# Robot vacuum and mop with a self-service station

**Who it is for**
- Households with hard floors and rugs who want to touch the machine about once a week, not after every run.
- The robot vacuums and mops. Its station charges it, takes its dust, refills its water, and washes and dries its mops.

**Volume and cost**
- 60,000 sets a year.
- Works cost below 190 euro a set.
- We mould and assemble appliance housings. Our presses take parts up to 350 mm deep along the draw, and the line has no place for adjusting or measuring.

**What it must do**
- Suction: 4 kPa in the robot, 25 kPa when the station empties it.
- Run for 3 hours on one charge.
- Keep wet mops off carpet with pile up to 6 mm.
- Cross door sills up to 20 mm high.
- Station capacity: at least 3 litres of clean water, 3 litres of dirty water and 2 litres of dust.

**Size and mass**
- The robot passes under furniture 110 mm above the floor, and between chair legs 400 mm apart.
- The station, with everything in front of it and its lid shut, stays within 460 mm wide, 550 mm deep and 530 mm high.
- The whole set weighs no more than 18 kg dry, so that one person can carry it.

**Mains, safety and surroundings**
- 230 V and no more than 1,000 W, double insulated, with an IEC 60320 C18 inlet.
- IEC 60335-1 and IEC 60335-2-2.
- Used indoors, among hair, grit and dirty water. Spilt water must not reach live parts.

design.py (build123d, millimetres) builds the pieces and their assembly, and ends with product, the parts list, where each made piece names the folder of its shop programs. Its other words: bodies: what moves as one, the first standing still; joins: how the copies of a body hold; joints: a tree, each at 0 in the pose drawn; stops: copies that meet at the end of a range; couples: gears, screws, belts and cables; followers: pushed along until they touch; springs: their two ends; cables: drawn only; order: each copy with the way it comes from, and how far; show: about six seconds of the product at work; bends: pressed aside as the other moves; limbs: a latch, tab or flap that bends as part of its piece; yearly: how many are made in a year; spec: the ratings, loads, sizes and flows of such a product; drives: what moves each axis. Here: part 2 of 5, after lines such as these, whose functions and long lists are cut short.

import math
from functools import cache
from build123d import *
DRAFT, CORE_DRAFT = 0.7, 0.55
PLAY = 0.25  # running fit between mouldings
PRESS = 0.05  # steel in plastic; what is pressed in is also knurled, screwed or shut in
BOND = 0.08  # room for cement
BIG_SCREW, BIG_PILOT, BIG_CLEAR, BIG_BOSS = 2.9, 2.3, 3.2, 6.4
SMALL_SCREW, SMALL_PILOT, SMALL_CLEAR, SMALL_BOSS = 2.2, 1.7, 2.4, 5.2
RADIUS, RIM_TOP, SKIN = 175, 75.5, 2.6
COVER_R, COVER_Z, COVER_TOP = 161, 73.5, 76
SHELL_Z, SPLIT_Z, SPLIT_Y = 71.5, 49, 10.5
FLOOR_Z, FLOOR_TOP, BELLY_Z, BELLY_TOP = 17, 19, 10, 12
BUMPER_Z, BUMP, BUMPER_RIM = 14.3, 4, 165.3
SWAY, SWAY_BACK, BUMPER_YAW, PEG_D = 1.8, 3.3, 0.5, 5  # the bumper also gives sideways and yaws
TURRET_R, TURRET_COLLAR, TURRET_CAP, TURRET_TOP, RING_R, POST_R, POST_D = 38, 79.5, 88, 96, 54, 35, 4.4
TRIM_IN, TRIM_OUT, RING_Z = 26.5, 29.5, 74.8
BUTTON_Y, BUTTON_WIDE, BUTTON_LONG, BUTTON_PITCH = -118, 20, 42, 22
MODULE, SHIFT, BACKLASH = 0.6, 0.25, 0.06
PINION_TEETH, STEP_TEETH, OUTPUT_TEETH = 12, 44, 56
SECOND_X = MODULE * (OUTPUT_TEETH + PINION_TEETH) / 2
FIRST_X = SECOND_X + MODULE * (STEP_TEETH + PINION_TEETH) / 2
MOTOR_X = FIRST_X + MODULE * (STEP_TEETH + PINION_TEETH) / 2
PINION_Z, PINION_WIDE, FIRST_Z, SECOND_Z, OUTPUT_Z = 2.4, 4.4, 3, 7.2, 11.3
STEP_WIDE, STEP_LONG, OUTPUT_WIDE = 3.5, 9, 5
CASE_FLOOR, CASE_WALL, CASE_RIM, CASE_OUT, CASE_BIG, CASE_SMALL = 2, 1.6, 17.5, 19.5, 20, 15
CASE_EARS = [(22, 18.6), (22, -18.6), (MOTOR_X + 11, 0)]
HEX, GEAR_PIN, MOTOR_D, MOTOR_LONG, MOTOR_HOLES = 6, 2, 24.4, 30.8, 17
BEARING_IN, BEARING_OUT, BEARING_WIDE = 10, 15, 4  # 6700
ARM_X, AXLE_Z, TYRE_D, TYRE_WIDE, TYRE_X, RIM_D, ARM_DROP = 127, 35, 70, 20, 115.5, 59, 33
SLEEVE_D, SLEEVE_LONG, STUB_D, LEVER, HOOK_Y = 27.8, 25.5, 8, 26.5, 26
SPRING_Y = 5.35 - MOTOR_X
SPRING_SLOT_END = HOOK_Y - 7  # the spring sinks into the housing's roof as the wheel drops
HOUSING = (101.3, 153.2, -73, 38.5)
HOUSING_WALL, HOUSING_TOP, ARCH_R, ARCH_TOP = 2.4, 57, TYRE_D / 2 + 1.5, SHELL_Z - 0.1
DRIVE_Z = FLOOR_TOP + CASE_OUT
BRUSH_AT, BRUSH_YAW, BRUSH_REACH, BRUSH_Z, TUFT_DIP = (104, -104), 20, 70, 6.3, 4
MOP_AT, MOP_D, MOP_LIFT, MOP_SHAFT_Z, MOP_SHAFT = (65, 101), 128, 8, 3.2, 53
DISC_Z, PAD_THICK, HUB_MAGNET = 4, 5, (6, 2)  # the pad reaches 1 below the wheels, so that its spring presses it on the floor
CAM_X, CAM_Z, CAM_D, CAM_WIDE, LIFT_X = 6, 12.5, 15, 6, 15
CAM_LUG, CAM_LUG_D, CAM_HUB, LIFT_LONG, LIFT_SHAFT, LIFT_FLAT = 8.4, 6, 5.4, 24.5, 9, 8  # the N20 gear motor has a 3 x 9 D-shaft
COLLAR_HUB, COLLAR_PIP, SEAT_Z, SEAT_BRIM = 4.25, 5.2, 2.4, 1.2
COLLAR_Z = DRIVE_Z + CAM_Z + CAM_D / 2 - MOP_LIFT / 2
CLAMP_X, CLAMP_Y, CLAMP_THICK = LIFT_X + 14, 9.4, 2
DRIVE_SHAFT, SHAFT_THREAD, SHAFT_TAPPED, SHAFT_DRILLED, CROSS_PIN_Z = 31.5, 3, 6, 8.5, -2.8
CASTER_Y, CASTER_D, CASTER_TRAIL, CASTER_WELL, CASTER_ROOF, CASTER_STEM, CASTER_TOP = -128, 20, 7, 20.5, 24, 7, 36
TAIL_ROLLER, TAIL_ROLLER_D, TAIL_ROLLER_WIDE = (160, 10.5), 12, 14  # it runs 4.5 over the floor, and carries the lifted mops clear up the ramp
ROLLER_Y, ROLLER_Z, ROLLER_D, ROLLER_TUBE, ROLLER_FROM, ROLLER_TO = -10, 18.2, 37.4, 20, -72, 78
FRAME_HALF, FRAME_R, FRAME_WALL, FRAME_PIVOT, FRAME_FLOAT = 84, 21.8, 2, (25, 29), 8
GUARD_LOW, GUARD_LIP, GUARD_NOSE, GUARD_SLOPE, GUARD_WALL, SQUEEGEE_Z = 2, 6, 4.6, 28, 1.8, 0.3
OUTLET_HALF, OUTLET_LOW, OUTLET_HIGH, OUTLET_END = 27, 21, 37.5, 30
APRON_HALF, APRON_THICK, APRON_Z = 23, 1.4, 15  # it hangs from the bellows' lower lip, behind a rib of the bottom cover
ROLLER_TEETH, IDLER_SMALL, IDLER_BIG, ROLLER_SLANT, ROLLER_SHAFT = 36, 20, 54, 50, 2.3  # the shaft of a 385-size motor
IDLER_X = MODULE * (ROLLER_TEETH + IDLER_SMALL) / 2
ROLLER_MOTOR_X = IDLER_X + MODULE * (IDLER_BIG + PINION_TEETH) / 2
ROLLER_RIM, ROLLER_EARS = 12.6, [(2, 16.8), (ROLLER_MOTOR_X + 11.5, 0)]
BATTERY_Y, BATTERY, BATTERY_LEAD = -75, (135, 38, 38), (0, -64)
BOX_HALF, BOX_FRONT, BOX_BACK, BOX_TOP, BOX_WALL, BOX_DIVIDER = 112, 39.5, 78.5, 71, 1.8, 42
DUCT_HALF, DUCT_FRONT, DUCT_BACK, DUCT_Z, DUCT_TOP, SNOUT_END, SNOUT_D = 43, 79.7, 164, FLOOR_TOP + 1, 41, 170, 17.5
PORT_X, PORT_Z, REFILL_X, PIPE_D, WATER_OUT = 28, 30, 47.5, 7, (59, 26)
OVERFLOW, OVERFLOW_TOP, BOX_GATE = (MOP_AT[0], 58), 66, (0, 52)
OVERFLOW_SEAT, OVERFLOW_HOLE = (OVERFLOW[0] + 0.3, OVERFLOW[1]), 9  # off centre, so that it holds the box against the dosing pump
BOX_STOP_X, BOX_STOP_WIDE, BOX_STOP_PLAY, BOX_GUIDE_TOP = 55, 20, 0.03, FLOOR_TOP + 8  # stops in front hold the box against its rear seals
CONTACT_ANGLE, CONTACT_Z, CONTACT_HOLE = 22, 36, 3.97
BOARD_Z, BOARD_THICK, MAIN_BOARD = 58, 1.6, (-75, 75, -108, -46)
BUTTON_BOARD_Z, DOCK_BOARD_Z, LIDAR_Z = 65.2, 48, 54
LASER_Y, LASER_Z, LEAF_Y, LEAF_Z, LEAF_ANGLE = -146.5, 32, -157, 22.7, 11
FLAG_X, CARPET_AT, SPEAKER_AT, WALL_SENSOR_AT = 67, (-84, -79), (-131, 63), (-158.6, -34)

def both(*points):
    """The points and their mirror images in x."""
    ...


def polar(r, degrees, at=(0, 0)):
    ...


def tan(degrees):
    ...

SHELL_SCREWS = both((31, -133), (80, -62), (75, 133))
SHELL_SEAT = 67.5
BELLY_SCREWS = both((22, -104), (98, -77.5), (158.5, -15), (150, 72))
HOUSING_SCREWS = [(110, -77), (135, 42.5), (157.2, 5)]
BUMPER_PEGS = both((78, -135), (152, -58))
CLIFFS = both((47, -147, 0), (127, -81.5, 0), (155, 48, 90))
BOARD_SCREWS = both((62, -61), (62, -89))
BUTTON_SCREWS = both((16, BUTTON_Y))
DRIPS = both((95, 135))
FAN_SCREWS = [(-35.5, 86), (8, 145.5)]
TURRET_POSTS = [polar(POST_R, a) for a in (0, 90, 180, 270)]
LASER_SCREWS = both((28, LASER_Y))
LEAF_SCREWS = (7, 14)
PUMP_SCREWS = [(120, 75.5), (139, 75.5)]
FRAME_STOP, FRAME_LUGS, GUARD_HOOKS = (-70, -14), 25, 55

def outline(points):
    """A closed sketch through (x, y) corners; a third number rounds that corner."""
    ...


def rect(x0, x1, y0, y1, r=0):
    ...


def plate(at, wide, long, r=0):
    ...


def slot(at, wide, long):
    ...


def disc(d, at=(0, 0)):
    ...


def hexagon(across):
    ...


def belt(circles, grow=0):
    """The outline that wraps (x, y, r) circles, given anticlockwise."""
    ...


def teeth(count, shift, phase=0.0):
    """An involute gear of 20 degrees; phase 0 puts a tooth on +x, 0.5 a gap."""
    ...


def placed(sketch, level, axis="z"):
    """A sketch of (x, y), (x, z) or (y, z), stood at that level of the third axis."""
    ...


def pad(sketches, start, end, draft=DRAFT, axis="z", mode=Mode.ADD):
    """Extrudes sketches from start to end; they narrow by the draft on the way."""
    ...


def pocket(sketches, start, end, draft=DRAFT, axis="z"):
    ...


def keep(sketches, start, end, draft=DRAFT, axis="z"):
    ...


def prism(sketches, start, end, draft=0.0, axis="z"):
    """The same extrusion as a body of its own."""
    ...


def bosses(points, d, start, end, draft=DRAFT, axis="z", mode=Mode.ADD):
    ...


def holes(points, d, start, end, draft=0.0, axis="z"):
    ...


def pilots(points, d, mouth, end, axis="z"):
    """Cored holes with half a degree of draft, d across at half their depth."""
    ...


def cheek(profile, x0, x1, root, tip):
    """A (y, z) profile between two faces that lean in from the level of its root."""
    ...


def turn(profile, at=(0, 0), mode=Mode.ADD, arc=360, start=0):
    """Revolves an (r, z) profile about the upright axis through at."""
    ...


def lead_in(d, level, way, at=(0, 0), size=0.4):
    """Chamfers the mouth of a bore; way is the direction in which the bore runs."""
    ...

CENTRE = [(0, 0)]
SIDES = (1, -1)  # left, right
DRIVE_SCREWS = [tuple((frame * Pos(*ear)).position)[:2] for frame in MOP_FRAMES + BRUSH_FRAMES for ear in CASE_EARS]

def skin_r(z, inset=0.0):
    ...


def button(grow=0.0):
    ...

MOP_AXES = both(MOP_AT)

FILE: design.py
def make_turret_cap():
    with BuildPart() as room:
        turn([(0, TURRET_COLLAR), (TURRET_R + 2, TURRET_COLLAR), (TURRET_R + 2, TURRET_CAP), (TURRET_R - 2, TURRET_CAP), (TURRET_R - 2.2, TURRET_CAP + 2.6, 2),
              (TURRET_R - 6.8, TURRET_TOP - 2.2, 3), (0, TURRET_TOP - 2.2)])
        holes(TURRET_POSTS, POST_D + 0.4, TURRET_TOP, TURRET_COLLAR - 1, DRAFT)
    with BuildPart() as cap:
        turn([(0, TURRET_TOP), (TURRET_R - 6, TURRET_TOP, 5), (TURRET_R, TURRET_CAP + 3.6, 4), (TURRET_R + 0.2, TURRET_COLLAR), (0, TURRET_COLLAR)])
        add(room.part, mode=Mode.SUBTRACT)
        pilots(TURRET_POSTS, SMALL_PILOT, TURRET_COLLAR, TURRET_CAP)
        turn([(TRIM_IN, TURRET_TOP - 1), (TRIM_OUT, TURRET_TOP - 1), (TRIM_OUT, TURRET_TOP), (TRIM_IN, TURRET_TOP)], mode=Mode.SUBTRACT)
    return cap.part


def make_turret_trim():
    with BuildPart() as trim:
        turn([(TRIM_IN + 0.1, 0), (TRIM_OUT - 0.1, 0), (TRIM_OUT - 0.1, 1.2), (TRIM_IN + 0.1, 1.2)])
    return trim.part


BUTTONS = [(0, BUTTON_Y + s * BUTTON_PITCH / 2) for s in SIDES]


def make_button_pad():
    low, board = SHELL_Z - 1.2, BUTTON_BOARD_Z + BOARD_THICK
    with BuildPart() as key:
        pad(plate((0, BUTTON_Y), 2 * BUTTON_SCREWS[0][0], 3), low, SHELL_Z)  # torsion arms on which it rocks
        bosses(BUTTON_SCREWS, 7.4, SHELL_Z, board)  # sleeves that the board clamps to the shell
        pad(button(), low, COVER_TOP)
        pocket(button(-1.5), low, COVER_TOP - 1.6)
        bosses(BUTTONS, 2.4, COVER_TOP - 1.6, board + 2.65)  # plungers, 0.15 over the 2.5 mm keys
        holes(BUTTONS, 10, COVER_TOP, COVER_TOP - 0.3, 30)
        holes(BUTTON_SCREWS, SMALL_BOSS + PLAY, SHELL_Z, board, DRAFT)
    return key.part


# ---------------------------------------------------------------- spur drives for wheels, mops and side brushes

GEAR_AXES = [(FIRST_X, 0), (SECOND_X, 0)]
SEAT_D, SHOULDER_D, LIP_D = 18.4, 11.4, 13.4
PIN_SEAT, PIN_Z = GEAR_PIN - 0.012, 0.75  # the pins are shut in between two blind holes


def case_outline(grow=0.0):
    return belt([(0, 0, CASE_BIG), (MOTOR_X, 0, CASE_SMALL)], grow)


def motor_pinion(bore):
    with BuildPart() as pinion:
        pad(teeth(PINION_TEETH, SHIFT), 0, PINION_WIDE, 0)
        holes(CENTRE, bore, 0, PINION_WIDE)
        lead_in(bore, PINION_WIDE, -1, size=0.1)
    return pinion.part


def make_pinion():
    return motor_pinion(GEAR_PIN)


def make_roller_pinion():
    return motor_pinion(ROLLER_SHAFT)


def step_gear(big, big_wide, small, small_shift, long):
    with BuildPart() as gear:
        pad(teeth(big, -SHIFT), 0, big_wide, 0)
        pad(teeth(small, small_shift, 0.5), big_wide, long, 0)
        rim = MODULE * big / 2 - 2.6
        turn([(2.6, 0), (rim, 0), (rim - 0.2, big_wide - 2), (2.8, big_wide - 2)], mode=Mode.SUBTRACT)
        holes(CENTRE, GEAR_PIN + 0.2, 0, long)
    return gear.part


def make_first_gear():
    return step_gear(STEP_TEETH, STEP_WIDE, PINION_TEETH, SHIFT, STEP_LONG)


def make_second_gear():
    return step_gear(STEP_TEETH, STEP_WIDE, PINION_TEETH, SHIFT, STEP_LONG)


def output_gear(across, draft=CORE_DRAFT):
    top, end = OUTPUT_Z + OUTPUT_WIDE, CASE_RIM + BEARING_WIDE + 0.3
    with BuildPart() as gear:
        pad(teeth(OUTPUT_TEETH, -SHIFT), OUTPUT_Z, top, 0)
        turn([(5, OUTPUT_Z), (14.2, OUTPUT_Z), (14, top - 2.2), (5, top - 2.2)], mode=Mode.SUBTRACT)
        r, shoulder = BEARING_IN / 2 + 0.02, SHOULDER_D / 2
        turn([(0, 1.5), (r - 0.4, 1.5), (r, 1.9), (r, CASE_FLOOR + BEARING_WIDE), (shoulder - 0.15, CASE_FLOOR + BEARING_WIDE), (shoulder, top), (shoulder, CASE_RIM), (r, CASE_RIM), (r, end - 0.4), (r - 0.4, end), (0, end)])
        for mouth in (1.5, end):  # a drafted socket is narrowest where its two cores meet
            pocket(hexagon(across + 2 * abs(mouth - OUTPUT_Z) * tan(draft)), mouth, OUTPUT_Z, draft)
    return gear.part


WASHER_Z = TYRE_X - ARM_X + DRIVE_SHAFT


def make_output_gear():
    with BuildPart() as gear:
        add(output_gear(HEX - 0.09))
        holes(CENTRE, 7.4, CASE_RIM + BEARING_WIDE + 0.3, WASHER_Z)  # for the washer on the shaft's end
    return gear.part


def make_mop_gear():
    return output_gear(HEX + 0.15, 0)  # a straight socket, so that the lifted mop hangs level


def gear_case(ball):
    """The half that carries the motor; its output runs in a 6700 ball bearing or in a plain bore."""
    with BuildPart() as room:
        pad(case_outline(-CASE_WALL), CASE_RIM, CASE_FLOOR)
        holes(CASE_EARS, SMALL_BOSS + 0.3, CASE_FLOOR, CASE_RIM, DRAFT)
        holes(CENTRE, SEAT_D if ball else 13.6, CASE_FLOOR, CASE_FLOOR + BEARING_WIDE - 0.2, DRAFT)
        holes(GEAR_AXES[:1], 4.6, CASE_FLOOR, FIRST_Z - 0.2)
        holes(GEAR_AXES[1:], 4.6, CASE_FLOOR, SECOND_Z - 0.2, DRAFT)
    with BuildPart() as case:
        pad(case_outline(), CASE_RIM, 0)
        bosses(CASE_EARS[:2], SMALL_BOSS + 0.2, CASE_RIM, 0)
        add(room.part, mode=Mode.SUBTRACT)
        pilots(CASE_EARS, SMALL_PILOT, CASE_RIM, CASE_RIM - 8)
        holes(CASE_EARS, 2.4, 0, CASE_RIM - 9.5, DRAFT)
        holes(GEAR_AXES, PIN_SEAT, PIN_Z, SECOND_Z)
        holes(GEAR_AXES, GEAR_PIN + 0.15, SECOND_Z, PIN_Z + 3, DRAFT)
        pilots(CENTRE, LIP_D if ball else BEARING_IN + PLAY, 7, 0)
        if ball:
            holes(CENTRE, BEARING_OUT - PRESS, CASE_FLOOR, 7)
        lead_in(BEARING_OUT if ball else BEARING_IN + PLAY, CASE_FLOOR + BEARING_WIDE - 0.2, -1)
        holes([(MOTOR_X, 0)], 6.6, 0, CASE_FLOOR)  # pilot of a 370-size motor
        holes([(MOTOR_X, s * MOTOR_HOLES / 2) for s in SIDES], 2.2, 0, CASE_FLOOR)
    return case.part


def gear_cover(ball, lever=0):
    with BuildPart() as cover:
        pad([case_outline()] + [disc(SMALL_BOSS + 0.2, p) for p in CASE_EARS[:2]], CASE_RIM, CASE_OUT, 0)
        if lever:
            pad(belt([(MOTOR_X, 0, CASE_SMALL - 3), (MOTOR_X, lever, 4)]), CASE_RIM, CASE_OUT, 0)
            holes([(MOTOR_X, lever)], 2.6, CASE_RIM, CASE_OUT)
        bosses(GEAR_AXES[:1], 4.6, CASE_RIM, FIRST_Z + STEP_LONG + 0.2)
        bosses(GEAR_AXES[1:], 4.6, CASE_RIM, SECOND_Z + STEP_LONG + 0.2)
        bosses(CENTRE, SEAT_D if ball else 13.6, CASE_OUT, CASE_OUT + (3 if ball else 1.8))
        if ball:
            holes(CENTRE, BEARING_OUT - PRESS, CASE_RIM, CASE_RIM + BEARING_WIDE)
        else:
            holes(CENTRE, SHOULDER_D + 1.5, CASE_RIM, CASE_RIM + 0.2)
        holes(CENTRE, LIP_D if ball else BEARING_IN + PLAY, CASE_RIM, CASE_OUT + 3)
        lead_in(BEARING_OUT if ball else BEARING_IN + PLAY, CASE_RIM + 0.2 * (not ball), 1, size=0.8 if ball else 0.4)
        holes(GEAR_AXES, PIN_SEAT, 10, CASE_OUT - PIN_Z + 0.1)
        holes(CASE_EARS, SMALL_CLEAR, CASE_RIM, CASE_OUT)
    return cover.part


def make_brush_case():
    return gear_case(False)


def make_brush_cover():
    return gear_cover(False)


CLAMP_SCREWS = [(CLAMP_X, s * CLAMP_Y) for s in SIDES]


def make_mop_case():
    with BuildPart() as case:
        add(gear_case(True))
        cheeks = [rect(LIFT_X - 1, CLAMP_X, 6, 8.4), rect(LIFT_X + 0.2, CLAMP_X, -8.4, -6)]  # cradle of the N20 gear motor; the cam's lug passes the shorter cheek
        pad(cheeks, 0, -CAM_Z - 5)
        pad(rect(CAM_X + CAM_WIDE + 0.4, LIFT_X - 0.05, CAM_LUG_D / 2, 8.2), 0, -CAM_Z - CAM_LUG - 1.5, CORE_DRAFT)  # the cam's lug meets this post at both ends of its half turn
        pad([plate((x, 0), 1.6, 13) for x in (LIFT_X + 3, LIFT_X + 16)], 0, 5 - CAM_Z)
        pad([rect(LIFT_X + 3, LIFT_X + 8, *sorted((s * 5.88, s * 7))) for s in SIDES], 0, -CAM_Z - 3, CORE_DRAFT)  # crush ribs
        bosses(CLAMP_SCREWS, SMALL_BOSS + 0.4, 0, -CAM_Z - 5)
        pilots(CLAMP_SCREWS, SMALL_PILOT, -CAM_Z - 5, 3 - CAM_Z)
    return case.part


def make_lift_clamp():
    with BuildPart() as clamp:
        pad(slot((0, 0), 7, 2 * CLAMP_Y + 7), 0, CLAMP_THICK, 0)
        holes([(0, s * CLAMP_Y) for s in SIDES], SMALL_CLEAR, 0, CLAMP_THICK)
    return clamp.part


def make_mop_cover():
    return gear_cover(True)


def make_wheel_arm():
    with BuildPart() as arm:
        add(gear_case(True))
        bore, shoulder = MOTOR_D / 2 + 0.2, 3.1 - SLEEVE_LONG
        turn([(bore, 0), (14.7, 0), (14.45, shoulder), (SLEEVE_D / 2, shoulder), (SLEEVE_D / 2, -SLEEVE_LONG), (bore + 0.26, -SLEEVE_LONG)], (MOTOR_X, 0))  # inner pivot
    return arm.part


def arm_cover(side):
    with BuildPart() as cover:
        add(gear_cover(True, -side * LEVER))
        shoulder, end = HOUSING[1] - HOUSING_WALL - 0.5 - ARM_X, HOUSING[1] - ARM_X
        turn([(0, CASE_OUT), (5.6, CASE_OUT), (5.5, shoulder), (STUB_D / 2, shoulder), (STUB_D / 2, end - 0.4), (STUB_D / 2 - 0.4, end), (0, end)], (MOTOR_X, 0))  # outer pivot
        holes([(MOTOR_X, 0)], 5.2, CASE_RIM, end - 1.6, DRAFT)
    return cover.part


def make_left_arm_cover():
    return arm_cover(1)


def make_right_arm_cover():
    return arm_cover(-1)


def hex_shaft(long):
    with BuildPart() as shaft:
        pad(hexagon(HEX), 0, long, 0)
    return shaft.part


def make_drive_shaft():
    with BuildPart() as shaft:
        add(hex_shaft(DRIVE_SHAFT))
        for end, way in ((0, 1), (DRIVE_SHAFT, -1)):  # M3 in both ends
            holes(CENTRE, SHAFT_THREAD, end, end + way * SHAFT_TAPPED)
            holes(CENTRE, SHAFT_THREAD - 0.5, end, end + way * SHAFT_DRILLED)
    return shaft.part


def make_mop_shaft():
    with BuildPart() as shaft:
        add(hex_shaft(MOP_SHAFT))
        holes([(0, COLLAR_Z + CROSS_PIN_Z - MOP_SHAFT_Z)], GEAR_PIN + 0.1, -HEX, HEX, axis="y")
    return shaft.part


def make_wheel_hub():
    r, half, end = RIM_D / 2, TYRE_WIDE / 2, ARM_X - TYRE_X + 1.35
    with BuildPart() as hub:
        turn([(0, -3.5), (r - 2.2, -3.5), (r - 2, -half), (r - 0.1, -half), (r, -2.5), (r - 0.2, half), (r - 2, half), (r - 2.3, -1.5), (5.7, -1.5), (5.5, end), (0, end)])
        pad([Rot(0, 0, 60 * k) * rect(5, r - 1.5, -0.8, 0.8) for k in range(6)], -1.5, 6)
        pocket(hexagon(HEX + 0.15), end, 0, CORE_DRAFT)
        holes(CENTRE, BIG_CLEAR, -3.5, 0)
        holes(CENTRE, 6.2, -3.5, -2)
        lead_in(HEX + 0.6, end, -1)
    return hub.part


def make_tyre():
    r, half, bore, blocks = TYRE_D / 2, TYRE_WIDE / 2, RIM_D / 2 - 0.8, 20  # stretched 3% onto its rim
    with BuildPart() as tyre:
        turn([(bore, -half), (r - 0.2, -half, 1.5), (r, 0), (r - 0.2, half, 1.5), (bore, half), (bore - 0.12, 0)])
        for way, shift in ((1, 0.25), (-1, 0.75)):
            pocket([Rot(0, 0, 360 * (k + shift) / blocks) * rect(r - 2, r + 1, -1.8, 1.8) for k in range(blocks)], way * half, way * 1)
    return tyre.part


def make_left_wheel_housing():
    x0, x1, y0, y1 = HOUSING
    roof, hook_x, ear = AXLE_Z + CASE_BIG, ARM_X + CASE_OUT - 1, CASE_EARS[0][0]
    with BuildPart() as housing:
        pad(rect(*HOUSING, 6), FLOOR_TOP, HOUSING_TOP)
        pad([disc(8.6, p) for p in HOUSING_SCREWS] + [plate(((x + min(x, x1 - 1)) / 2, (y + min(max(y, y0 + 1), y1 - 1)) / 2), 7.6, 7.6) for x, y in HOUSING_SCREWS], FLOOR_TOP, FLOOR_TOP + 3, 0)
        cheek(disc(2 * ARCH_R + 4, (0, AXLE_Z)) & rect(-50, 50, HOUSING_TOP, ARCH_TOP), x0 + 0.6, ARM_X + 1.7, HOUSING_TOP, ARCH_TOP)  # the arch keeps the leads from the tyre
        pad(rect(ARM_X + 1, hook_x - 4, -ear - 6, -ear + 6), HOUSING_TOP, HOUSING_TOP + 2, 0)  # over the arm's screw boss
        pad([rect(hook_x - 6, hook_x - 4.4, -34, HOOK_Y), rect(x0 + 6, BOX_HALF + 4, y1 - 2.2, y1 - 0.6)], HOUSING_TOP, ARCH_TOP - 2)  # fences between the leads and the spring, and the dust box
        pocket(rect(x0 + HOUSING_WALL, x1 - HOUSING_WALL, y0 + HOUSING_WALL, y1 - HOUSING_WALL, 3.6), FLOOR_TOP, roof)
        add(prism(disc(2 * ARCH_R, (0, AXLE_Z)), x0, ARM_X, 0, "x") & prism(rect(x0 + 2.9, ARM_X - 0.3, -50, 50), roof, SHELL_Z, CORE_DRAFT), mode=Mode.SUBTRACT)
        pocket(rect(x0 + 3.1, ARM_X - 0.5, -12, 12), ARCH_TOP - 3, ARCH_TOP, 0)  # the upper shell closes the crown
        pocket([rect(hook_x - 4, x1 - 2.9, y0 + 2.9, SPRING_SLOT_END, 1), rect(ARM_X - 1, hook_x, -ear - 4, -ear + 4)], roof, HOUSING_TOP, 0)
        for x, d in ((x0 + 1, SLEEVE_D), (x1 - 1, STUB_D)):  # upper halves of the pivot
            holes([(-MOTOR_X, AXLE_Z)], d + PLAY, x - 2.5, x + 2.5, axis="x")
            pocket(plate((x, -MOTOR_X), 5.4, d + PLAY + 0.42), FLOOR_TOP, AXLE_Z)
        pad(rect(hook_x - 1.6, hook_x + 1.6, HOOK_Y, HOOK_Y + 3), HOUSING_TOP, AXLE_Z + LEVER + 5)  # post for the spring's hook
        pad(rect(hook_x - 0.8, hook_x + 0.8, HOOK_Y, HOOK_Y + 9), HOUSING_TOP, AXLE_Z + LEVER - 2)
        pocket(plate(DROP_SWITCH, 6 + 0.2, 13 + 0.2), roof, HOUSING_TOP, 0)
        holes(HOUSING_SCREWS, BIG_CLEAR, FLOOR_TOP, FLOOR_TOP + 3)
    return housing.part


DROP_SWITCH, SWITCH_TOP, SWITCH_TRAVEL = (134, 10 - MOTOR_X), HOUSING_TOP + 7, 4.5  # close to the pivot, so that it trips only late in the drop


def make_right_wheel_housing():
    with BuildPart() as housing:
        add(mirror(make_left_wheel_housing(), Plane.YZ, mode=Mode.PRIVATE))
    return housing.part


def tube(outside, inside, long):
    with BuildPart() as piece:
        turn([(inside / 2, 0), (outside / 2, 0), (outside / 2, long), (inside / 2, long)])
    return piece.part


ARM_SPRING = dict(wire=0.8, outer=7, active_coils=39, free_length=42, fitted_length=HOOK_Y - SPRING_Y - 0.5, ends="hooks")
MOP_SPRING = dict(wire=0.7, outer=13, active_coils=3.5, free_length=22.5, fitted_length=SHELL_Z - COLLAR_Z - SEAT_Z - SEAT_BRIM, ends="closed")  # with the spindle's weight, 4 N on the floor


def coil(spring):
    hook = spring["wire"] / 2 * (spring["ends"] == "hooks")
    return tube(spring["outer"], spring["outer"] - 2 * spring["wire"], spring["fitted_length"] + hook)


def make_arm_spring():
    return coil(ARM_SPRING)


def make_mop_spring():
    return coil(MOP_SPRING)


def make_lift_cam():
    crescent = (disc(CAM_D - 3.4, (MOP_LIFT / 2, 0)) - disc(CAM_D - MOP_LIFT)).face()
    with BuildPart() as cam:
        bosses([(MOP_LIFT / 2, 0)], CAM_D, 0, CAM_WIDE, 0.5)
        bosses([(CAM_LUG, 0)], CAM_LUG_D, CAM_WIDE, LIFT_X - CAM_X - 0.4, 0)
        bosses(CENTRE, CAM_HUB, CAM_WIDE, LIFT_FLAT, 0)  # the hub takes the whole flat, because the motor stalls on the stop
        pocket(crescent.fillet_2d(1, crescent.vertices().sort_by(Axis.X)[:2]), 0, CAM_WIDE - 1.6)
        pocket(disc(3 - PRESS) & rect(-1.5, 1 - PRESS / 2, -2, 2), 0, LIFT_FLAT, 0)  # D-shaft of the N20
    return cam.part


def collar_blank():
    end = MOP_SHAFT_Z + MOP_SHAFT - COLLAR_Z
    with BuildPart() as collar:
        turn([(0, -6), (5, -6), (5.1, 0), (CAM_X + CAM_WIDE, 0), (CAM_X + CAM_WIDE, 2), (COLLAR_HUB, 2), (COLLAR_HUB, 4.6), (0, 4.6)])
        pocket(hexagon(HEX - PRESS), -6, end, 0)
        holes(CENTRE, 6, 4.6, end + 1.5, DRAFT)
        bosses(CENTRE, 2.4, end + 1.5, COLLAR_PIP, 8)  # the spring's seat stands still on this pip
        lead_in(HEX + 0.6, -6, 1)
    return collar.part


def make_lift_collar():
    with BuildPart() as collar:
        add(collar_blank())
        holes([(0, CROSS_PIN_Z)], GEAR_PIN - PRESS, -HEX, HEX, axis="y")
    return collar.part


def make_spring_seat():
    bore, hub, brim = COLLAR_HUB + PLAY / 2, MOP_SPRING["outer"] / 2 - MOP_SPRING["wire"] - 0.15, MOP_SPRING["outer"] / 2 + 0.5
    with BuildPart() as seat:
        turn([(0, COLLAR_PIP), (bore, COLLAR_PIP), (bore, SEAT_Z + 0.3), (bore + 0.3, SEAT_Z), (brim, SEAT_Z), (brim, SEAT_Z + SEAT_BRIM), (hub, SEAT_Z + SEAT_BRIM), (hub - 0.05, COLLAR_PIP + 1.3, 0.8), (0, COLLAR_PIP + 1.3)])
    return seat.part


def make_mop_disc():
    r, top = MOP_D / 2 - 2, DISC_Z + 2
    with BuildPart() as carrier:
        turn([(0, 0.2), (5.5, 0.2), (5.6, DISC_Z), (r, DISC_Z), (r, top, 0.8), (5.6, top), (5.5, 7.5), (0, 7.5)])
        pocket([Rot(0, 0, 45 * k) * outline([polar(37, -15) + (2,), polar(54, -17) + (2,), polar(54, 17) + (2,), polar(37, 15) + (2,)]) for k in range(8)], DISC_Z, top, 0)  # the water drips through
        pocket(hexagon(HEX + 0.2), 7.5, MOP_SHAFT_Z, 0)
        holes(CENTRE, HUB_MAGNET[0] + BOND, MOP_SHAFT_Z, MOP_SHAFT_Z - HUB_MAGNET[1])
        lead_in(HEX + 0.8, 7.5, -1)
    return carrier.part


def make_mop_pad():
    return tube(MOP_D, 24, PAD_THICK)


TUFT_D, TUFT_ROOT, BRUSH_SHAFT_Z = 2.3, 6, DRIVE_Z - 1.5 - DRIVE_SHAFT
TUFT_FRAMES = [Rot(0, 0, 120 * k) * Pos(0, 0, BRUSH_Z) * Rot(0, 90 + TUFT_DIP, 0) for k in range(3)]


def brush_hub_blank():
    top, neck = BELLY_Z - 0.8, DRIVE_Z - CASE_RIM - BEARING_WIDE - 0.45
    with BuildPart() as hub:
        bosses(CENTRE, 30, top, top - 1.4)
        bosses(CENTRE, 11, top, 2.4)
        bosses(CENTRE, 9.6, top, neck)
        pad([Rot(0, 0, 120 * k) * rect(4, 14.6, -2.1, 2.1) for k in range(3)], top, 3.1)
        pocket(hexagon(HEX + 0.35), neck, BRUSH_SHAFT_Z, CORE_DRAFT)
        holes(CENTRE, HUB_MAGNET[0] + BOND, BRUSH_SHAFT_Z, BRUSH_SHAFT_Z - HUB_MAGNET[1])  # the brush clicks on, and pulls off
        lead_in(HEX + 0.8, neck, -1)
    return hub.part


def make_brush_hub():
    with BuildPart() as hub:
        add(brush_hub_blank())
        add([frame * Solid.make_cylinder(TUFT_D / 2, 12, Plane.XY.offset(TUFT_ROOT)) for frame in TUFT_FRAMES], mode=Mode.SUBTRACT)
    return hub.part


def make_caster_fork():
    plate_z, axle = CASTER_ROOF - 2.6, CASTER_D / 2
    with BuildPart() as fork:
        turn([(0, plate_z), (18.5, plate_z), (18.5, plate_z + 2), (6, plate_z + 2), (6, CASTER_ROOF), (0, CASTER_ROOF)])
        bosses(CENTRE, CASTER_STEM, CASTER_ROOF, CASTER_TOP + 0.3, CORE_DRAFT)
        side = outline([(-12, plate_z), (CASTER_TRAIL - 3, axle - 4, 3), (CASTER_TRAIL + 4.5, axle - 4, 3), (CASTER_TRAIL + 7, plate_z)])
        for s in SIDES:
            cheek(side, s * 7.15, s * 10.1, plate_z, 0)
        holes([(CASTER_TRAIL, axle)], 3 - PRESS, -11, 11, axis="x")
        holes(CENTRE, 3.2, plate_z, CASTER_TOP - 10.5, DRAFT)
        pilots(CENTRE, BIG_PILOT, CASTER_TOP + 0.3, CASTER_TOP - 9.3)
    return fork.part


def make_caster_wheel():
    r = CASTER_D / 2
    half = [(1.5 + PLAY / 2, 7), (3.4, 7), (3.5, 1), (r - 2.6, 1), (r - 2.4, 6.6), (r - 0.8, 6.6, 0.8)]
    with BuildPart() as wheel:
        turn(half + [(r, 0)] + [(p[0], -p[1], *p[2:]) for p in half[::-1]])
    return wheel.part


def make_tail_roller():
    r, half = TAIL_ROLLER_D / 2, TAIL_ROLLER_WIDE / 2
    side = [(1.5 + PLAY / 2, half), (4.4, half), (4.5, half - 0.4), (r - 0.3, half - 0.4, 0.8)]
    with BuildPart() as roller:
        turn(side + [(r, 0)] + [(p[0], -p[1], *p[2:]) for p in side[::-1]])
    return roller.part


# ---------------------------------------------------------------- roller module

FRAME_LOW = BELLY_TOP
ROLLER_BEARING_Z, ROLLER_GEAR_Z, IDLER_Z, IDLER_LONG = -1.3, 3.5, 3.3, 8.3
BLOCK, SLEEVE_BORE = 2 * (ROLLER_Z - FRAME_LOW), ROLLER_TUBE - 0.6


def hood(r, low):
    return outline([(ROLLER_Y - r - 0.1, low), (ROLLER_Y + r + 0.1, low), (ROLLER_Y + r - 0.2, ROLLER_Z + r, r - 0.4), (ROLLER_Y - r + 0.2, ROLLER_Z + r, r - 0.4)])


def frame_outlet():
    return prism(rect(-OUTLET_HALF, OUTLET_HALF, OUTLET_LOW, OUTLET_HIGH, 2), OUTLET_END + 0.5, ROLLER_Y, DRAFT, "y")

def make_roller_frame():
    front, back = ROLLER_Y - FRAME_R, ROLLER_Y + FRAME_R
    with BuildPart() as room:
        pad(hood(FRAME_R - FRAME_WALL, FRAME_LOW), -FRAME_HALF, FRAME_HALF, 0, "x")
        keep(rect(FRAME_WALL - FRAME_HALF, FRAME_HALF - FRAME_WALL, -50, 50), FRAME_LOW, 45)
    with BuildPart() as frame:
        pad(hood(FRAME_R, FRAME_LOW), -FRAME_HALF, FRAME_HALF, 0, "x")
        keep(rect(-FRAME_HALF, FRAME_HALF + 1, -50, 50), FRAME_LOW, 45)
        pad(rect(-OUTLET_HALF - 2.1, OUTLET_HALF + 2.1, ROLLER_Y, OUTLET_END + 0.1), OUTLET_LOW - 2, OUTLET_HIGH + 2)
        bosses([FRAME_PIVOT], 4, -OUTLET_HALF - 10.5, OUTLET_HALF + 10.5, 0, "x")
        pad([rect(x - 6, x + 6, front - 11, front + 1) for x in (FRAME_LUGS, -FRAME_LUGS)], FRAME_LOW, FRAME_LOW + 2, 0)  # rest on the bottom cover
        pad([rect(x - 6, x + 6, front - 1.4, back + 1.4) for x in (GUARD_HOOKS, -GUARD_HOOKS)], FRAME_LOW, FRAME_LOW + 2, 0)  # ledges for the guard's hooks
        pad([rect(x + s * 5.4 - 1, x + s * 5.4 + 1, front - 3.1, back + 3.1) for x in (GUARD_HOOKS, -GUARD_HOOKS) for s in SIDES], FRAME_LOW, FRAME_LOW + 2, 0)  # keep the hooks from sliding
        add(room.part, mode=Mode.SUBTRACT)
        add(frame_outlet(), mode=Mode.SUBTRACT)
        pocket(plate((1 - FRAME_HALF, ROLLER_Y), 5, BLOCK + 0.5), FRAME_LOW, ROLLER_Z + BLOCK / 2 + 0.1)
        holes([(ROLLER_Y, ROLLER_Z)], SEAT_D + 0.1, FRAME_HALF - 4, FRAME_HALF, axis="x")
        pocket(plate((FRAME_HALF - 1, ROLLER_Y), 5, SEAT_D + 0.3), FRAME_LOW, ROLLER_Z)
    return frame.part


GUARD_FRONT = ROLLER_Y - FRAME_R - GUARD_NOSE
GUARD_HEEL = GUARD_FRONT + (BELLY_Z + 0.4 - GUARD_LOW) / tan(GUARD_SLOPE)


def guard_sole(y):
    """The height of the guard's underside: a ramp from inside the belly, which lifts the frame over rugs and sills."""
    return GUARD_LOW + max(GUARD_HEEL - y, 0) * tan(GUARD_SLOPE)


def under_guard(rise=0.0):
    return prism(outline([(-70, -30), (50, -30), (50, GUARD_LOW + rise), (GUARD_HEEL, GUARD_LOW + rise), (-70, guard_sole(-70) + rise)]), -120, 120, 0, "x")


def guard_windows():
    """The steel that forms the hooks' barbs from below."""
    walls = ((ROLLER_Y - FRAME_R, -1), (ROLLER_Y + FRAME_R, 1))
    return [rect(x - 4.5, x + 4.5, *sorted((wall, wall + way * 1.7))) for wall, way in walls for x in (GUARD_HOOKS, -GUARD_HOOKS)]


def make_roller_guard():
    front, back, low, catch = ROLLER_Y - FRAME_R, ROLLER_Y + FRAME_R, GUARD_LOW, FRAME_LOW + 2.05
    lip = GUARD_HEEL - (GUARD_LIP - low) / tan(GUARD_SLOPE)
    with BuildPart() as sole:
        pad(rect(-FRAME_HALF, FRAME_HALF - 0.2, GUARD_FRONT, back, 1), low, FRAME_LOW)
        pad([rect(x - 8, x + 8, back - 1, back + GUARD_NOSE) for x in (GUARD_HOOKS, -GUARD_HOOKS)], low, low + 2, 0)
        add(under_guard(2), mode=Mode.INTERSECT)
    with BuildPart() as guard:
        pad(rect(-FRAME_HALF, FRAME_HALF - 0.2, front, back, 1), low, FRAME_LOW)
        pocket(rect(GUARD_WALL - FRAME_HALF, FRAME_HALF - 2, front + GUARD_WALL, back - GUARD_WALL), FRAME_LOW, low)
        add(sole.part)
        pocket(rect(ROLLER_FROM - 3, ROLLER_TO + 2, lip, back - GUARD_WALL), FRAME_LOW, low)  # the intake, between two skids
        holes([(ROLLER_Y, ROLLER_Z)], SEAT_D + 0.5, FRAME_HALF - 4, FRAME_HALF, axis="x")
        pad(rect(-FRAME_HALF - 1, 0.8 - FRAME_HALF, ROLLER_Y - 5, ROLLER_Y + 5), low, FRAME_LOW)
        pad(rect(-FRAME_HALF - 2.4, -FRAME_HALF - 0.05, ROLLER_Y - 4, ROLLER_Y + 4), low, ROLLER_Z + 1)  # keeps the bearing block in
        pocket(guard_windows(), low, FRAME_LOW, 0)
        for wall, way in ((front, -1), (back, 1)):  # the short toes at the front go in first, then the hooks at the back snap; both let go at 45 degrees
            root = guard_sole(wall + way * 1.7) + 1
            hook = outline([(wall + way * d, z) for d, z in ((1.7, root), (3.2, root), (2.9, catch + 2.6), (2.1, catch + 2.6), (0.85, catch + 0.95), (0.85, catch + 0.55), (1.55, catch - 0.15))])
            for x in (GUARD_HOOKS, -GUARD_HOOKS):
                cheek(hook, x - 4.2, x + 4.2, low, catch + 2.6)
        add(under_guard(), mode=Mode.SUBTRACT)
    return guard.part


def make_squeegee():
    """A rubber strip behind the roller; it stops what the roller throws back."""
    return flat(rect(ROLLER_FROM - 2.5, ROLLER_TO + 1.5, SQUEEGEE_Z, FRAME_LOW - 1, 0.5), 1)


def roller_outline(grow=0.0):
    return belt([(0, 0, 13.8), (IDLER_X, 0, 19), (ROLLER_MOTOR_X, 0, 15.3), (IDLER_X, 0, 19)], grow)


def make_roller_case():
    with BuildPart() as room:
        pad(roller_outline(-CASE_WALL), ROLLER_RIM, CASE_FLOOR)
        holes(ROLLER_EARS, SMALL_BOSS + 0.2, CASE_FLOOR, ROLLER_RIM, DRAFT)
        holes(CENTRE, SEAT_D, CASE_FLOOR, ROLLER_BEARING_Z + BEARING_WIDE)
        holes([(IDLER_X, 0)], 4.6, CASE_FLOOR, IDLER_Z - 0.2)
    with BuildPart() as case:
        pad(roller_outline(), ROLLER_RIM, 0)
        bosses(ROLLER_EARS[:1], SMALL_BOSS + 0.2, ROLLER_RIM, 0)
        bosses(CENTRE, SEAT_D, 0, ROLLER_BEARING_Z - 1)
        add(room.part, mode=Mode.SUBTRACT)
        holes(CENTRE, BEARING_OUT - PRESS, ROLLER_BEARING_Z, 5)
        holes(CENTRE, LIP_D, -5, 5)
        lead_in(BEARING_OUT, ROLLER_BEARING_Z + BEARING_WIDE, -1, size=0.8)
        pilots(ROLLER_EARS, SMALL_PILOT, ROLLER_RIM, ROLLER_RIM - 6)
        holes([(IDLER_X, 0)], PIN_SEAT, PIN_Z, 5)
        holes([(ROLLER_MOTOR_X, 0)], 10.2, 0, CASE_FLOOR)  # pilot of a 385-size motor
        holes([(ROLLER_MOTOR_X, s * 8) for s in SIDES], 2.7, 0, CASE_FLOOR)
    return case.part


def make_roller_cover():
    with BuildPart() as cover:
        pad([roller_outline(), disc(SMALL_BOSS + 0.2, ROLLER_EARS[0])], ROLLER_RIM, ROLLER_RIM + 1.8, 0)
        bosses([(IDLER_X, 0)], 4.6, ROLLER_RIM, IDLER_Z + IDLER_LONG + 0.2)
        bosses([(IDLER_X, 0)], 4.6, ROLLER_RIM + 1.8, PIN_Z + 15)
        holes([(IDLER_X, 0)], PIN_SEAT, 10, PIN_Z + 14.1)
        holes(ROLLER_EARS, SMALL_CLEAR, 10, 15)
    return cover.part


def make_roller_idler():
    return step_gear(IDLER_BIG, 3, IDLER_SMALL, 0, IDLER_LONG)


def make_roller_gear():
    top, r = ROLLER_GEAR_Z + 4.5, BEARING_IN / 2 + 0.02
    with BuildPart() as gear:
        pad(teeth(ROLLER_TEETH, 0), ROLLER_GEAR_Z, top, 0)
        turn([(0, -4), (r - 0.4, -4), (r, -3.6), (r, ROLLER_BEARING_Z + BEARING_WIDE), (SHOULDER_D / 2, ROLLER_BEARING_Z + BEARING_WIDE), (SHOULDER_D / 2, ROLLER_GEAR_Z), (0, ROLLER_GEAR_Z)])
        holes(CENTRE, 16.4, top, ROLLER_GEAR_Z + 2)
        pocket(plate((0, 0), 5 + 0.2, 5 + 0.2, 0.5), -4, ROLLER_GEAR_Z, 0)  # drive socket
        lead_in(6, -4, 1)
    return gear.part


def make_roller_tube():
    return tube(ROLLER_TUBE, ROLLER_TUBE - 3, ROLLER_TO - ROLLER_FROM)


def vanes():
    """The sleeve's section: a hub with six swept blades."""
    points = []
    for k in range(6):
        points += [polar(12, 60 * k + a) for a in (-45, -35, -25, -15, -5)] + [polar(ROLLER_D / 2, 60 * k + 8), polar(ROLLER_D / 2, 60 * k + 13), polar(12, 60 * k + 5)]
    return [(round(x, 2), round(y, 2)) for x, y in points]


def make_roller_sleeve():
    with BuildPart() as sleeve:
        pad(outline(vanes()), 0, ROLLER_TO - ROLLER_FROM, 0)
        holes(CENTRE, SLEEVE_BORE, 0, ROLLER_TO - ROLLER_FROM)
    return sleeve.part


ROLLER_PIN, ROLLER_PIN_LONG, ROLLER_PIN_Z = 3, 16, -6


def roller_end():
    plug = (ROLLER_TUBE - 3 - BOND) / 2
    with BuildPart() as end:
        turn([(0, 1.5), (12, 1.5), (12, 0), (plug, 0), (plug - 0.07, -7.4), (plug - 0.5, -8), (plug - 1.6, -8), (plug - 1.8, -0.5), (0, -0.5)])
    return end.part


def make_drive_end():
    with BuildPart() as end:
        add(roller_end())
        pad(plate((0, 0), 5, 5, 0.6), 1.5, 6.5)
        pilots(CENTRE, 2.4, -0.5, 5)
    return end.part


def make_idle_end():
    with BuildPart() as end:
        add(roller_end())
        bosses(CENTRE, 6.4, -0.5, ROLLER_PIN_Z - 1.5)
        holes(CENTRE, ROLLER_PIN - PRESS, 1.5, ROLLER_PIN_Z)
        lead_in(ROLLER_PIN, 1.5, -1, size=0.3)
    return end.part


def make_bearing_block():
    reach = FRAME_HALF + ROLLER_FROM
    long = reach - 2
    with BuildPart() as block:
        pad(plate((0, 0), BLOCK, BLOCK, 2.5), 0, 2.5, 0)
        bosses(CENTRE, 7.6, 2.5, long)
        holes(CENTRE, ROLLER_PIN + PLAY, long, reach - ROLLER_PIN_Z - ROLLER_PIN_LONG - PLAY)  # the steel pin runs in it, and its tip takes the thrust
        lead_in(ROLLER_PIN + PLAY, long, -1)
    return block.part


BELLOWS = [(-0.02, OUTLET_END - 4), (0.05, OUTLET_END + 0.3), (3.2, OUTLET_END + 3), (0.2, OUTLET_END + 6), (1.7, BOX_FRONT + 0.8)]
APRON_Y = BELLOWS[-1][1] - APRON_THICK


def bellows_body(inset):
    return Solid.make_loft([placed(rect(-OUTLET_HALF - g + inset, OUTLET_HALF + g - inset, OUTLET_LOW - g + inset, OUTLET_HIGH + g - inset, 3.2 + g - inset), y, "y").outer_wire() for g, y in BELLOWS], ruled=True)


def make_bellows():
    with BuildPart() as bellows:
        add(bellows_body(0))
        pad(rect(-APRON_HALF, APRON_HALF, APRON_Y, APRON_Y + APRON_THICK), OUTLET_LOW, APRON_Z, 0)
        add(bellows_body(1.3), mode=Mode.SUBTRACT)
    return bellows.part


# ---------------------------------------------------------------- robot: chassis and what it carries

CONTACT_TURNS = [Rot(0, 0, -s * CONTACT_ANGLE) for s in SIDES]
CLIFF = (14, 8)
BUMP_SENSORS, BARRIER, BARRIER_GAP = both((FLAG_X, -144)), (17.6, 10), 8
BOX_SENSOR, CHASSIS_GATES, GATE_HOLE, TAIL_FOOT = (-80, 33.5), [(0, -44), BOX_GATE], 5.5, TAIL_ROLLER[1] - 3.5


def cliff_plan(grow):
    return [Pos(x, y) * Rot(0, 0, a) * plate((0, 0), CLIFF[0] + 2 * grow, CLIFF[1] + 2 * grow, 0.6 + max(grow, 0)) for x, y, a in CLIFFS]


def battery_plan(grow):
    return plate((0, BATTERY_Y), BATTERY[0] + 2 * grow, BATTERY[2] + 2 * grow, 2 + grow)


def arm_stop_y():
    """Where the floor's edge stops the wheel arm at the end of its drop."""
    lean = math.radians(ARM_DROP) + math.asin((CASE_BIG - CASE_SMALL) / MOTOR_X)
    return -MOTOR_X + ((AXLE_Z - FLOOR_TOP) * math.cos(lean) - CASE_SMALL) / math.sin(lean)


def sided(points):
    return [outline([(s * p[0], *p[1:]) for p in points]) for s in SIDES]


def leaf_holes():
    return prism([disc(SMALL_PILOT + 0.05, (s * x, LEAF_Z)) for s in SIDES for x in LEAF_SCREWS], LEAF_Y, LEAF_Y + 7, CORE_DRAFT, "y")


def box_stop():
    """The section of a stop: its face leans with the box's wall, under a lead-in."""
    face = [(BOX_FRONT + (BOX_TOP - z) * tan(DRAFT) - BOX_STOP_PLAY, z) for z in (FLOOR_TOP, BOX_GUIDE_TOP - 2)]
    return outline([(BOX_FRONT - 1.1, FLOOR_TOP), *face, (BOX_FRONT - 0.1, BOX_GUIDE_TOP), (BOX_FRONT - 1, BOX_GUIDE_TOP)])


def chassis_blank():
    x0, x1, y0, y1 = HOUSING
    roof, tongue = BELLY_TOP + BATTERY[1] + 1.4, OUTLET_HALF + 2.4
    housing_screws, nose = both(*HOUSING_SCREWS), disc(2 * (RADIUS - SKIN - SWAY - 0.2), (0, BUMP + 0.3))
    with BuildPart() as wall:
        turn([(0, FLOOR_Z), (skin_r(FLOOR_Z), FLOOR_Z), (skin_r(SPLIT_Z), SPLIT_Z), (skin_r(SPLIT_Z, 2), SPLIT_Z), (skin_r(FLOOR_TOP, 2.8), FLOOR_TOP, 1), (0, FLOOR_TOP)])
        keep(rect(-190, 190, SPLIT_Y - 0.3, 190), FLOOR_Z, SPLIT_Z)
        pocket(rect(PORT_X - 16.5, PORT_X + 15.8, 160, 190), SPLIT_Z, FLOOR_TOP)
        pocket(rect(PORT_X - 16, PORT_X + 15.4, SNOUT_END, 190), FLOOR_Z, FLOOR_TOP, 0)
        holes([(REFILL_X, SPLIT_Z)], PIPE_D + 0.2, 160, 180, axis="y")
    with BuildPart() as chassis:
        pad(nose & rect(-190, 190, -190, 20), FLOOR_Z, FLOOR_TOP, 0)
        add(wall.part)
        pad(sided([(167.2, -3), (169.4, -3), (169.4, 11, 0.5), (173, 11), (173, 13.2), (167.2, 13.2)]), FLOOR_TOP, SPLIT_Z)  # behind the bumper's ends
        # wells
        pad(battery_plan(3), FLOOR_TOP, roof + 2)
        turn([(0, FLOOR_TOP), (CASTER_WELL + 2, FLOOR_TOP), (CASTER_WELL + 1.9, CASTER_ROOF + 2), (5.7, CASTER_ROOF + 2), (5.5, CASTER_TOP), (0, CASTER_TOP)], (0, CASTER_Y))
        pad(cliff_plan(1.5) + [plate(WALL_SENSOR_AT, 10.2, 22.6, 2.5)], FLOOR_TOP, FLOOR_TOP + 3, 0)
        bosses([CARPET_AT], 17, FLOOR_TOP, FLOOR_TOP + 3)
        bosses([SPEAKER_AT], 31, FLOOR_TOP, FLOOR_TOP + 3)
        pad([plate((x, y + 2.5), BARRIER[0] + 3, 8) for x, y in BUMP_SENSORS] + [plate(BOX_SENSOR, 15, 8)], FLOOR_TOP, FLOOR_TOP + 3, 0)
        # saddles of the wheel arms and the roller frame
        pad([plate((s * (x0 + 1.2), -MOTOR_X), 2.4, SLEEVE_D + 0.3) for s in SIDES], FLOOR_TOP, AXLE_Z - 6)
        pad([plate((s * (x1 - 1.2), -MOTOR_X), 2.4, STUB_D + 0.4) for s in SIDES], FLOOR_TOP, AXLE_Z - 2.7)
        pad([plate((s * (tongue + 5.6), FRAME_PIVOT[0]), 11.2, 8.6) for s in SIDES], FLOOR_TOP, FRAME_PIVOT[1] + 4.2)
        # guides of the dust box, stiffening ribs
        pad(sided([(BOX_HALF - 0.3, 68), (BOX_HALF + 1.3, 68), (BOX_HALF + 1.3, BOX_BACK + 1.3), (100, BOX_BACK + 1.3), (100, BOX_BACK - 0.3), (BOX_HALF - 0.3, BOX_BACK - 0.3, 1)]), FLOOR_TOP, BOX_GUIDE_TOP)
        for s in SIDES:
            cheek(box_stop(), s * BOX_STOP_X - BOX_STOP_WIDE / 2, s * BOX_STOP_X + BOX_STOP_WIDE / 2, FLOOR_TOP, BOX_GUIDE_TOP)
        pad([rect(s * x - 0.7, s * x + 0.7, 125, y) for s in SIDES for x, y in ((55, 159), (75, 150))] + [rect(-70, 70, -49.7, -48.3)], FLOOR_TOP, FLOOR_TOP + 5)
        # screw bosses
        bosses(SHELL_SCREWS, 8, FLOOR_TOP, SHELL_SEAT - 2)
        bosses(FAN_SCREWS, 7.4, FLOOR_TOP, DUCT_TOP - 2)
        bosses(LASER_SCREWS, SMALL_BOSS, FLOOR_TOP, LASER_Z)
        bosses(PUMP_SCREWS + DRIPS, SMALL_BOSS, FLOOR_TOP, FLOOR_TOP + 6)
        bosses(BELLY_SCREWS, BIG_BOSS, FLOOR_TOP, FLOOR_TOP + 7)
        bosses(BOARD_SCREWS, SMALL_BOSS, roof + 2, BOARD_Z)
        bosses(housing_screws, BIG_BOSS, FLOOR_Z, BELLY_TOP)
        bosses(CHASSIS_GATES, 4.4, FLOOR_Z, TAIL_FOOT)  # stubs of the sprues
        y = TAIL_ROLLER[0]
        for s in SIDES:  # fork of the tail roller
            cheek(outline([(y - 9, FLOOR_Z), (y - 4, TAIL_FOOT, 2), (y + 4, TAIL_FOOT, 2), (y + 9, FLOOR_Z)]), s * (TAIL_ROLLER_WIDE / 2 + 0.15), s * 10.1, FLOOR_Z, 0)
        pad([rect(s * x - 2.3, s * x + 2.3, LEAF_Y, LEAF_Y + 8) for s in SIDES for x in LEAF_SCREWS], FLOOR_TOP, LEAF_Z + 3.4, 0)
        # hollows and openings
        pocket(battery_plan(1), FLOOR_Z, roof)
        pocket(plate(BATTERY_LEAD, 24, 13, 3), roof, roof + 2, 0)  # passes the battery's plug
        holes([(0, CASTER_Y)], 2 * CASTER_WELL, FLOOR_Z, CASTER_ROOF, DRAFT)
        holes([(0, CASTER_Y)], CASTER_STEM + PLAY, CASTER_ROOF, CASTER_TOP, CORE_DRAFT)
        lead_in(CASTER_STEM + PLAY, CASTER_ROOF, 1, (0, CASTER_Y))
        pocket(sided([(x0 + 2.9, -43), (ARM_X - 0.5, -43), (ARM_X - 0.5, arm_stop_y()), (x1 - 2.9, arm_stop_y()), (x1 - 2.9, y1 - 3.5), (x0 + 2.9, y1 - 3.5)]), FLOOR_Z, FLOOR_TOP, 0)
        pocket(outline([(-92, -39), (x0 - 0.5, -39), (x0 - 0.5, 31.5), (43, 31.5), (43, 16.5), (tongue, 16.5), (tongue, BOX_FRONT + 1.2), (-tongue, BOX_FRONT + 1.2), (-tongue, 16.5), (-92, 16.5)]), FLOOR_Z, FLOOR_TOP, 0)
        pocket([plate((s * FRAME_LUGS, -42), 14, 10) for s in SIDES] + [plate((x, y - 8), BARRIER_GAP - 1, 16) for x, y in BUMP_SENSORS] + [rect(-18, 18, -170, LEAF_Y)], FLOOR_Z, FLOOR_TOP, 0)
        pocket([plate((s * (tongue + 3.5), FRAME_PIVOT[0]), 11, 4 + PLAY + 0.25) for s in SIDES], FLOOR_Z, FRAME_PIVOT[1] + 2 + PLAY / 2)
        for s in SIDES:
            holes([(-MOTOR_X, AXLE_Z)], SLEEVE_D + PLAY, s * (x0 - 1), s * (x0 + 3), axis="x")
            holes([(-MOTOR_X, AXLE_Z)], STUB_D + PLAY, s * (x1 - 3), s * (x1 + 1), axis="x")
        pocket(cliff_plan(BOND), FLOOR_Z, FLOOR_TOP + 3, 0)
        pocket([plate(WALL_SENSOR_AT, 7.6 + PLAY, 20 + PLAY), plate(BOX_SENSOR, 12 + PLAY, 5 + PLAY)] + [plate(p, BARRIER[0] + PLAY, BARRIER[1]) for p in BUMP_SENSORS], FLOOR_TOP, FLOOR_TOP + 3, 0)
        holes([OVERFLOW_SEAT], OVERFLOW_HOLE, FLOOR_Z, FLOOR_TOP)
        lead_in(OVERFLOW_HOLE, FLOOR_TOP, -1, OVERFLOW_SEAT, 0.6)
        holes([CARPET_AT], 14 + BOND, FLOOR_Z, FLOOR_TOP + 3)
        holes([SPEAKER_AT], 28 + 2 * BOND, FLOOR_TOP, FLOOR_TOP + 3)
        holes([polar(7, 60 * k, SPEAKER_AT) for k in range(6)], 3, FLOOR_Z, FLOOR_TOP)
        holes(MOP_AXES, SEAT_D + 0.3, FLOOR_Z, FLOOR_TOP)
        holes(both(BRUSH_AT), 13.9, FLOOR_Z, FLOOR_TOP)
        holes(DRIVE_SCREWS, SMALL_CLEAR, FLOOR_Z, FLOOR_TOP)
        pilots(DRIPS, 2.8, FLOOR_Z, FLOOR_TOP + 6)  # grip the ends of the 3 mm hoses
        for points, top in ((SHELL_SCREWS, SHELL_SEAT - 2), (FAN_SCREWS, DUCT_TOP - 2)):
            holes(points, 4.6, FLOOR_Z, top - 10, DRAFT)
            pilots(points, BIG_PILOT, top, top - 8.8)
        pilots(LASER_SCREWS, SMALL_PILOT, LASER_Z, LASER_Z - 8)
        pilots(PUMP_SCREWS, SMALL_PILOT, FLOOR_TOP + 6, FLOOR_TOP)
        pilots(BOARD_SCREWS, SMALL_PILOT, BOARD_Z, roof + 0.9)
        pilots(BELLY_SCREWS, BIG_PILOT, FLOOR_Z, FLOOR_TOP + 7)
        pilots(housing_screws, BIG_PILOT, FLOOR_TOP, BELLY_TOP)
        holes([TAIL_ROLLER], 3 - PRESS, -11, 11, axis="x")
        add(leaf_holes(), mode=Mode.SUBTRACT)
    return chassis.part


def make_chassis():
    with BuildPart() as chassis:
        add(chassis_blank())
        holes(CHASSIS_GATES, GATE_HOLE, TAIL_FOOT, FLOOR_TOP)  # the sprues are drilled out; the box's own stub stands in the rear hole
        add([t * Solid.make_cylinder(CONTACT_HOLE / 2, 10, Plane((0, 168, CONTACT_Z), z_dir=(0, 1, 0))) for t in CONTACT_TURNS], mode=Mode.SUBTRACT)
    return chassis.part


def make_bottom_cover():
    edge, recess = RADIUS - 3, MOP_D + 4
    with BuildPart() as rim:  # closes the gap under the floor along the outer edge, behind the bumper
        pad(disc(2 * edge) & rect(-190, 190, SPLIT_Y + 2, 90), BELLY_TOP, FLOOR_Z, 1)
        holes(CENTRE, 2 * edge - 3.6, FLOOR_Z, BELLY_TOP, 1)
    with BuildPart() as cover:
        pad(disc(2 * edge) & rect(-190, 190, -190, 90), BELLY_Z, BELLY_TOP, 0)
        add(rim.part)
        holes(MOP_AXES, recess, BELLY_Z, FLOOR_Z)
        pocket(rect(-20, 20, 58, 100), BELLY_Z, FLOOR_Z, 0)
        bosses(BELLY_SCREWS, 10, BELLY_TOP, FLOOR_Z)
        holes(BELLY_SCREWS, 6.4, BELLY_Z, FLOOR_Z - 2, DRAFT)
        holes(BELLY_SCREWS, BIG_CLEAR, BELLY_Z, FLOOR_Z)
        bosses(BUMPER_PEGS, PEG_D, BELLY_TOP, FLOOR_Z, CORE_DRAFT)
        pilots(BUMPER_PEGS, 2.4, FLOOR_Z, BELLY_TOP)
        pad([plate((s * (OUTLET_HALF + 7), FRAME_PIVOT[0]), 2.4, 4.2) for s in SIDES], BELLY_TOP, FRAME_PIVOT[1] - 2)  # carry the roller frame's pivots
        rib = outline([(APRON_Y - 1.6, BELLY_TOP), (APRON_Y + 0.1, BELLY_TOP), (APRON_Y, FLOOR_TOP - 0.4), (APRON_Y - 0.5, FLOOR_TOP + 0.5), (APRON_Y - 1.5, FLOOR_TOP + 0.5)])
        cheek(rib, -APRON_HALF, APRON_HALF, BELLY_TOP, OUTLET_LOW)  # keeps the bellows on the box while the roller frame floats
        pad([plate((s * (BATTERY[0] / 2 + 0.8), BATTERY_Y), 1.5, 24) for s in SIDES] + [plate((0, BATTERY_Y + s * (BATTERY[2] / 2 + 0.8)), 80, 1.5) for s in SIDES], BELLY_TOP, BELLY_TOP + 3, 0)
        pocket(cliff_plan(0.4) + [rect(-92, HOUSING[0] - 0.5, -38.5, 16.5, 2)] + sided([(104.5, -45, 2), (126, -45), (126, -53, 2), (150.3, -53, 2), (150.3, 35.5, 2), (104.5, 35.5, 2)]), BELLY_Z, BELLY_TOP, 0)
        pocket([plate((s * GUARD_HOOKS, -38), 19, 5, 1) for s in SIDES], BELLY_Z, BELLY_TOP, 0)
        holes([(0, CASTER_Y)], 2 * CASTER_WELL, BELLY_Z, BELLY_TOP)
        holes([CARPET_AT], 15, BELLY_Z, BELLY_TOP)
        holes(both(BRUSH_AT), 10.8, BELLY_Z, BELLY_TOP)
    return cover.part


LEAF_THICK, LEAF_WIDE, LEAF_ROOT, LEAF_BEND, LEAF_ARM, LEAF_RADIUS = 0.3, 7, 3.5, 18, 35.2, 3


def make_leaf_spring():
    with BuildPart() as leaf:
        with BuildSketch(Plane.XY.offset(-LEAF_WIDE / 2)):
            corner = LEAF_BEND + (LEAF_RADIUS + LEAF_THICK) * tan(LEAF_ANGLE / 2)
            tip = polar(LEAF_ARM + corner - LEAF_BEND, -LEAF_ANGLE, (corner, 0))
            add(outline([(LEAF_ROOT, 0), (corner, 0, LEAF_RADIUS + LEAF_THICK), tip, polar(LEAF_THICK, -90 - LEAF_ANGLE, tip), (LEAF_BEND + LEAF_RADIUS * tan(LEAF_ANGLE / 2), -LEAF_THICK, LEAF_RADIUS), (LEAF_ROOT, -LEAF_THICK)]))
        extrude(amount=LEAF_WIDE)
        holes([(x, 0) for x in LEAF_SCREWS], SMALL_CLEAR, -1, 1, axis="y")
    return leaf.part


CONTACT_PROFILE = [(0, -6), (1.8, -6), (2, -5.8), (2, 0), (4, 0), (4, 1), (3.4, 1.4), (0, 1.4)]


def make_contact():
    with BuildPart() as stud:
        turn(CONTACT_PROFILE)
    return stud.part


FILTER_X, FILTER_WIDE, FILTER_THICK, SPONGE_THICK, FILTER_Y, FILTER_HIGH = -16, 60, 8, 3, 67, 44
BOX_FLOOR, FILTER_GUIDE = FLOOR_TOP + BOX_WALL, FILTER_WIDE / 2 + 1.1
BOX_INLET, BOX_OUTLET, BOX_EMPTYING = (-24, 24, 23, 36), (-27, 9, 23, 36), (PORT_X - 8.5, PORT_X + 8.5, 24, 36)
FLAP_THICK, FLAP_ROOT, FLAP_OPEN = 0.8, 37, 80  # both flaps are bonded above this height and bend below it
INLET_FLAP, EMPTYING_FLAP, FLAP_WAY = (-26, 26, 21.5, 41), (PORT_X - 10, PORT_X + 10, 22.5, 40.5), (PORT_X - 10.5, PORT_X + 10.5, 22, FLAP_ROOT + 0.5)


def box_wall(y, way, rim=BOX_TOP):
    """A plane on a drafted wall of a box that passes through y at its rim; way is the side on which the wall lies of the box's middle."""
    return Pos(0, y, rim) * Rot(-way * DRAFT, 0, 0) * Pos(0, 0, -rim) * upright_face(0)


def flap_seat():
    return box_wall(BOX_BACK, 1) * prism(rect(*(v + k * 0.3 for v, k in zip(EMPTYING_FLAP, (-1, 1, -1, 1))), 1.3), FLAP_THICK, -2)


def box_rooms(grow=0.0):
    """Dust chamber, water chamber."""
    y0, y1, end = BOX_FRONT + BOX_WALL - grow, BOX_BACK - BOX_WALL + grow, BOX_HALF - BOX_WALL + grow
    return [rect(-end, BOX_DIVIDER - 0.6 + grow, y0, y1, 3.2 + grow), rect(BOX_DIVIDER + 0.6 - grow, end, y0, y1, 3.2 + grow)]
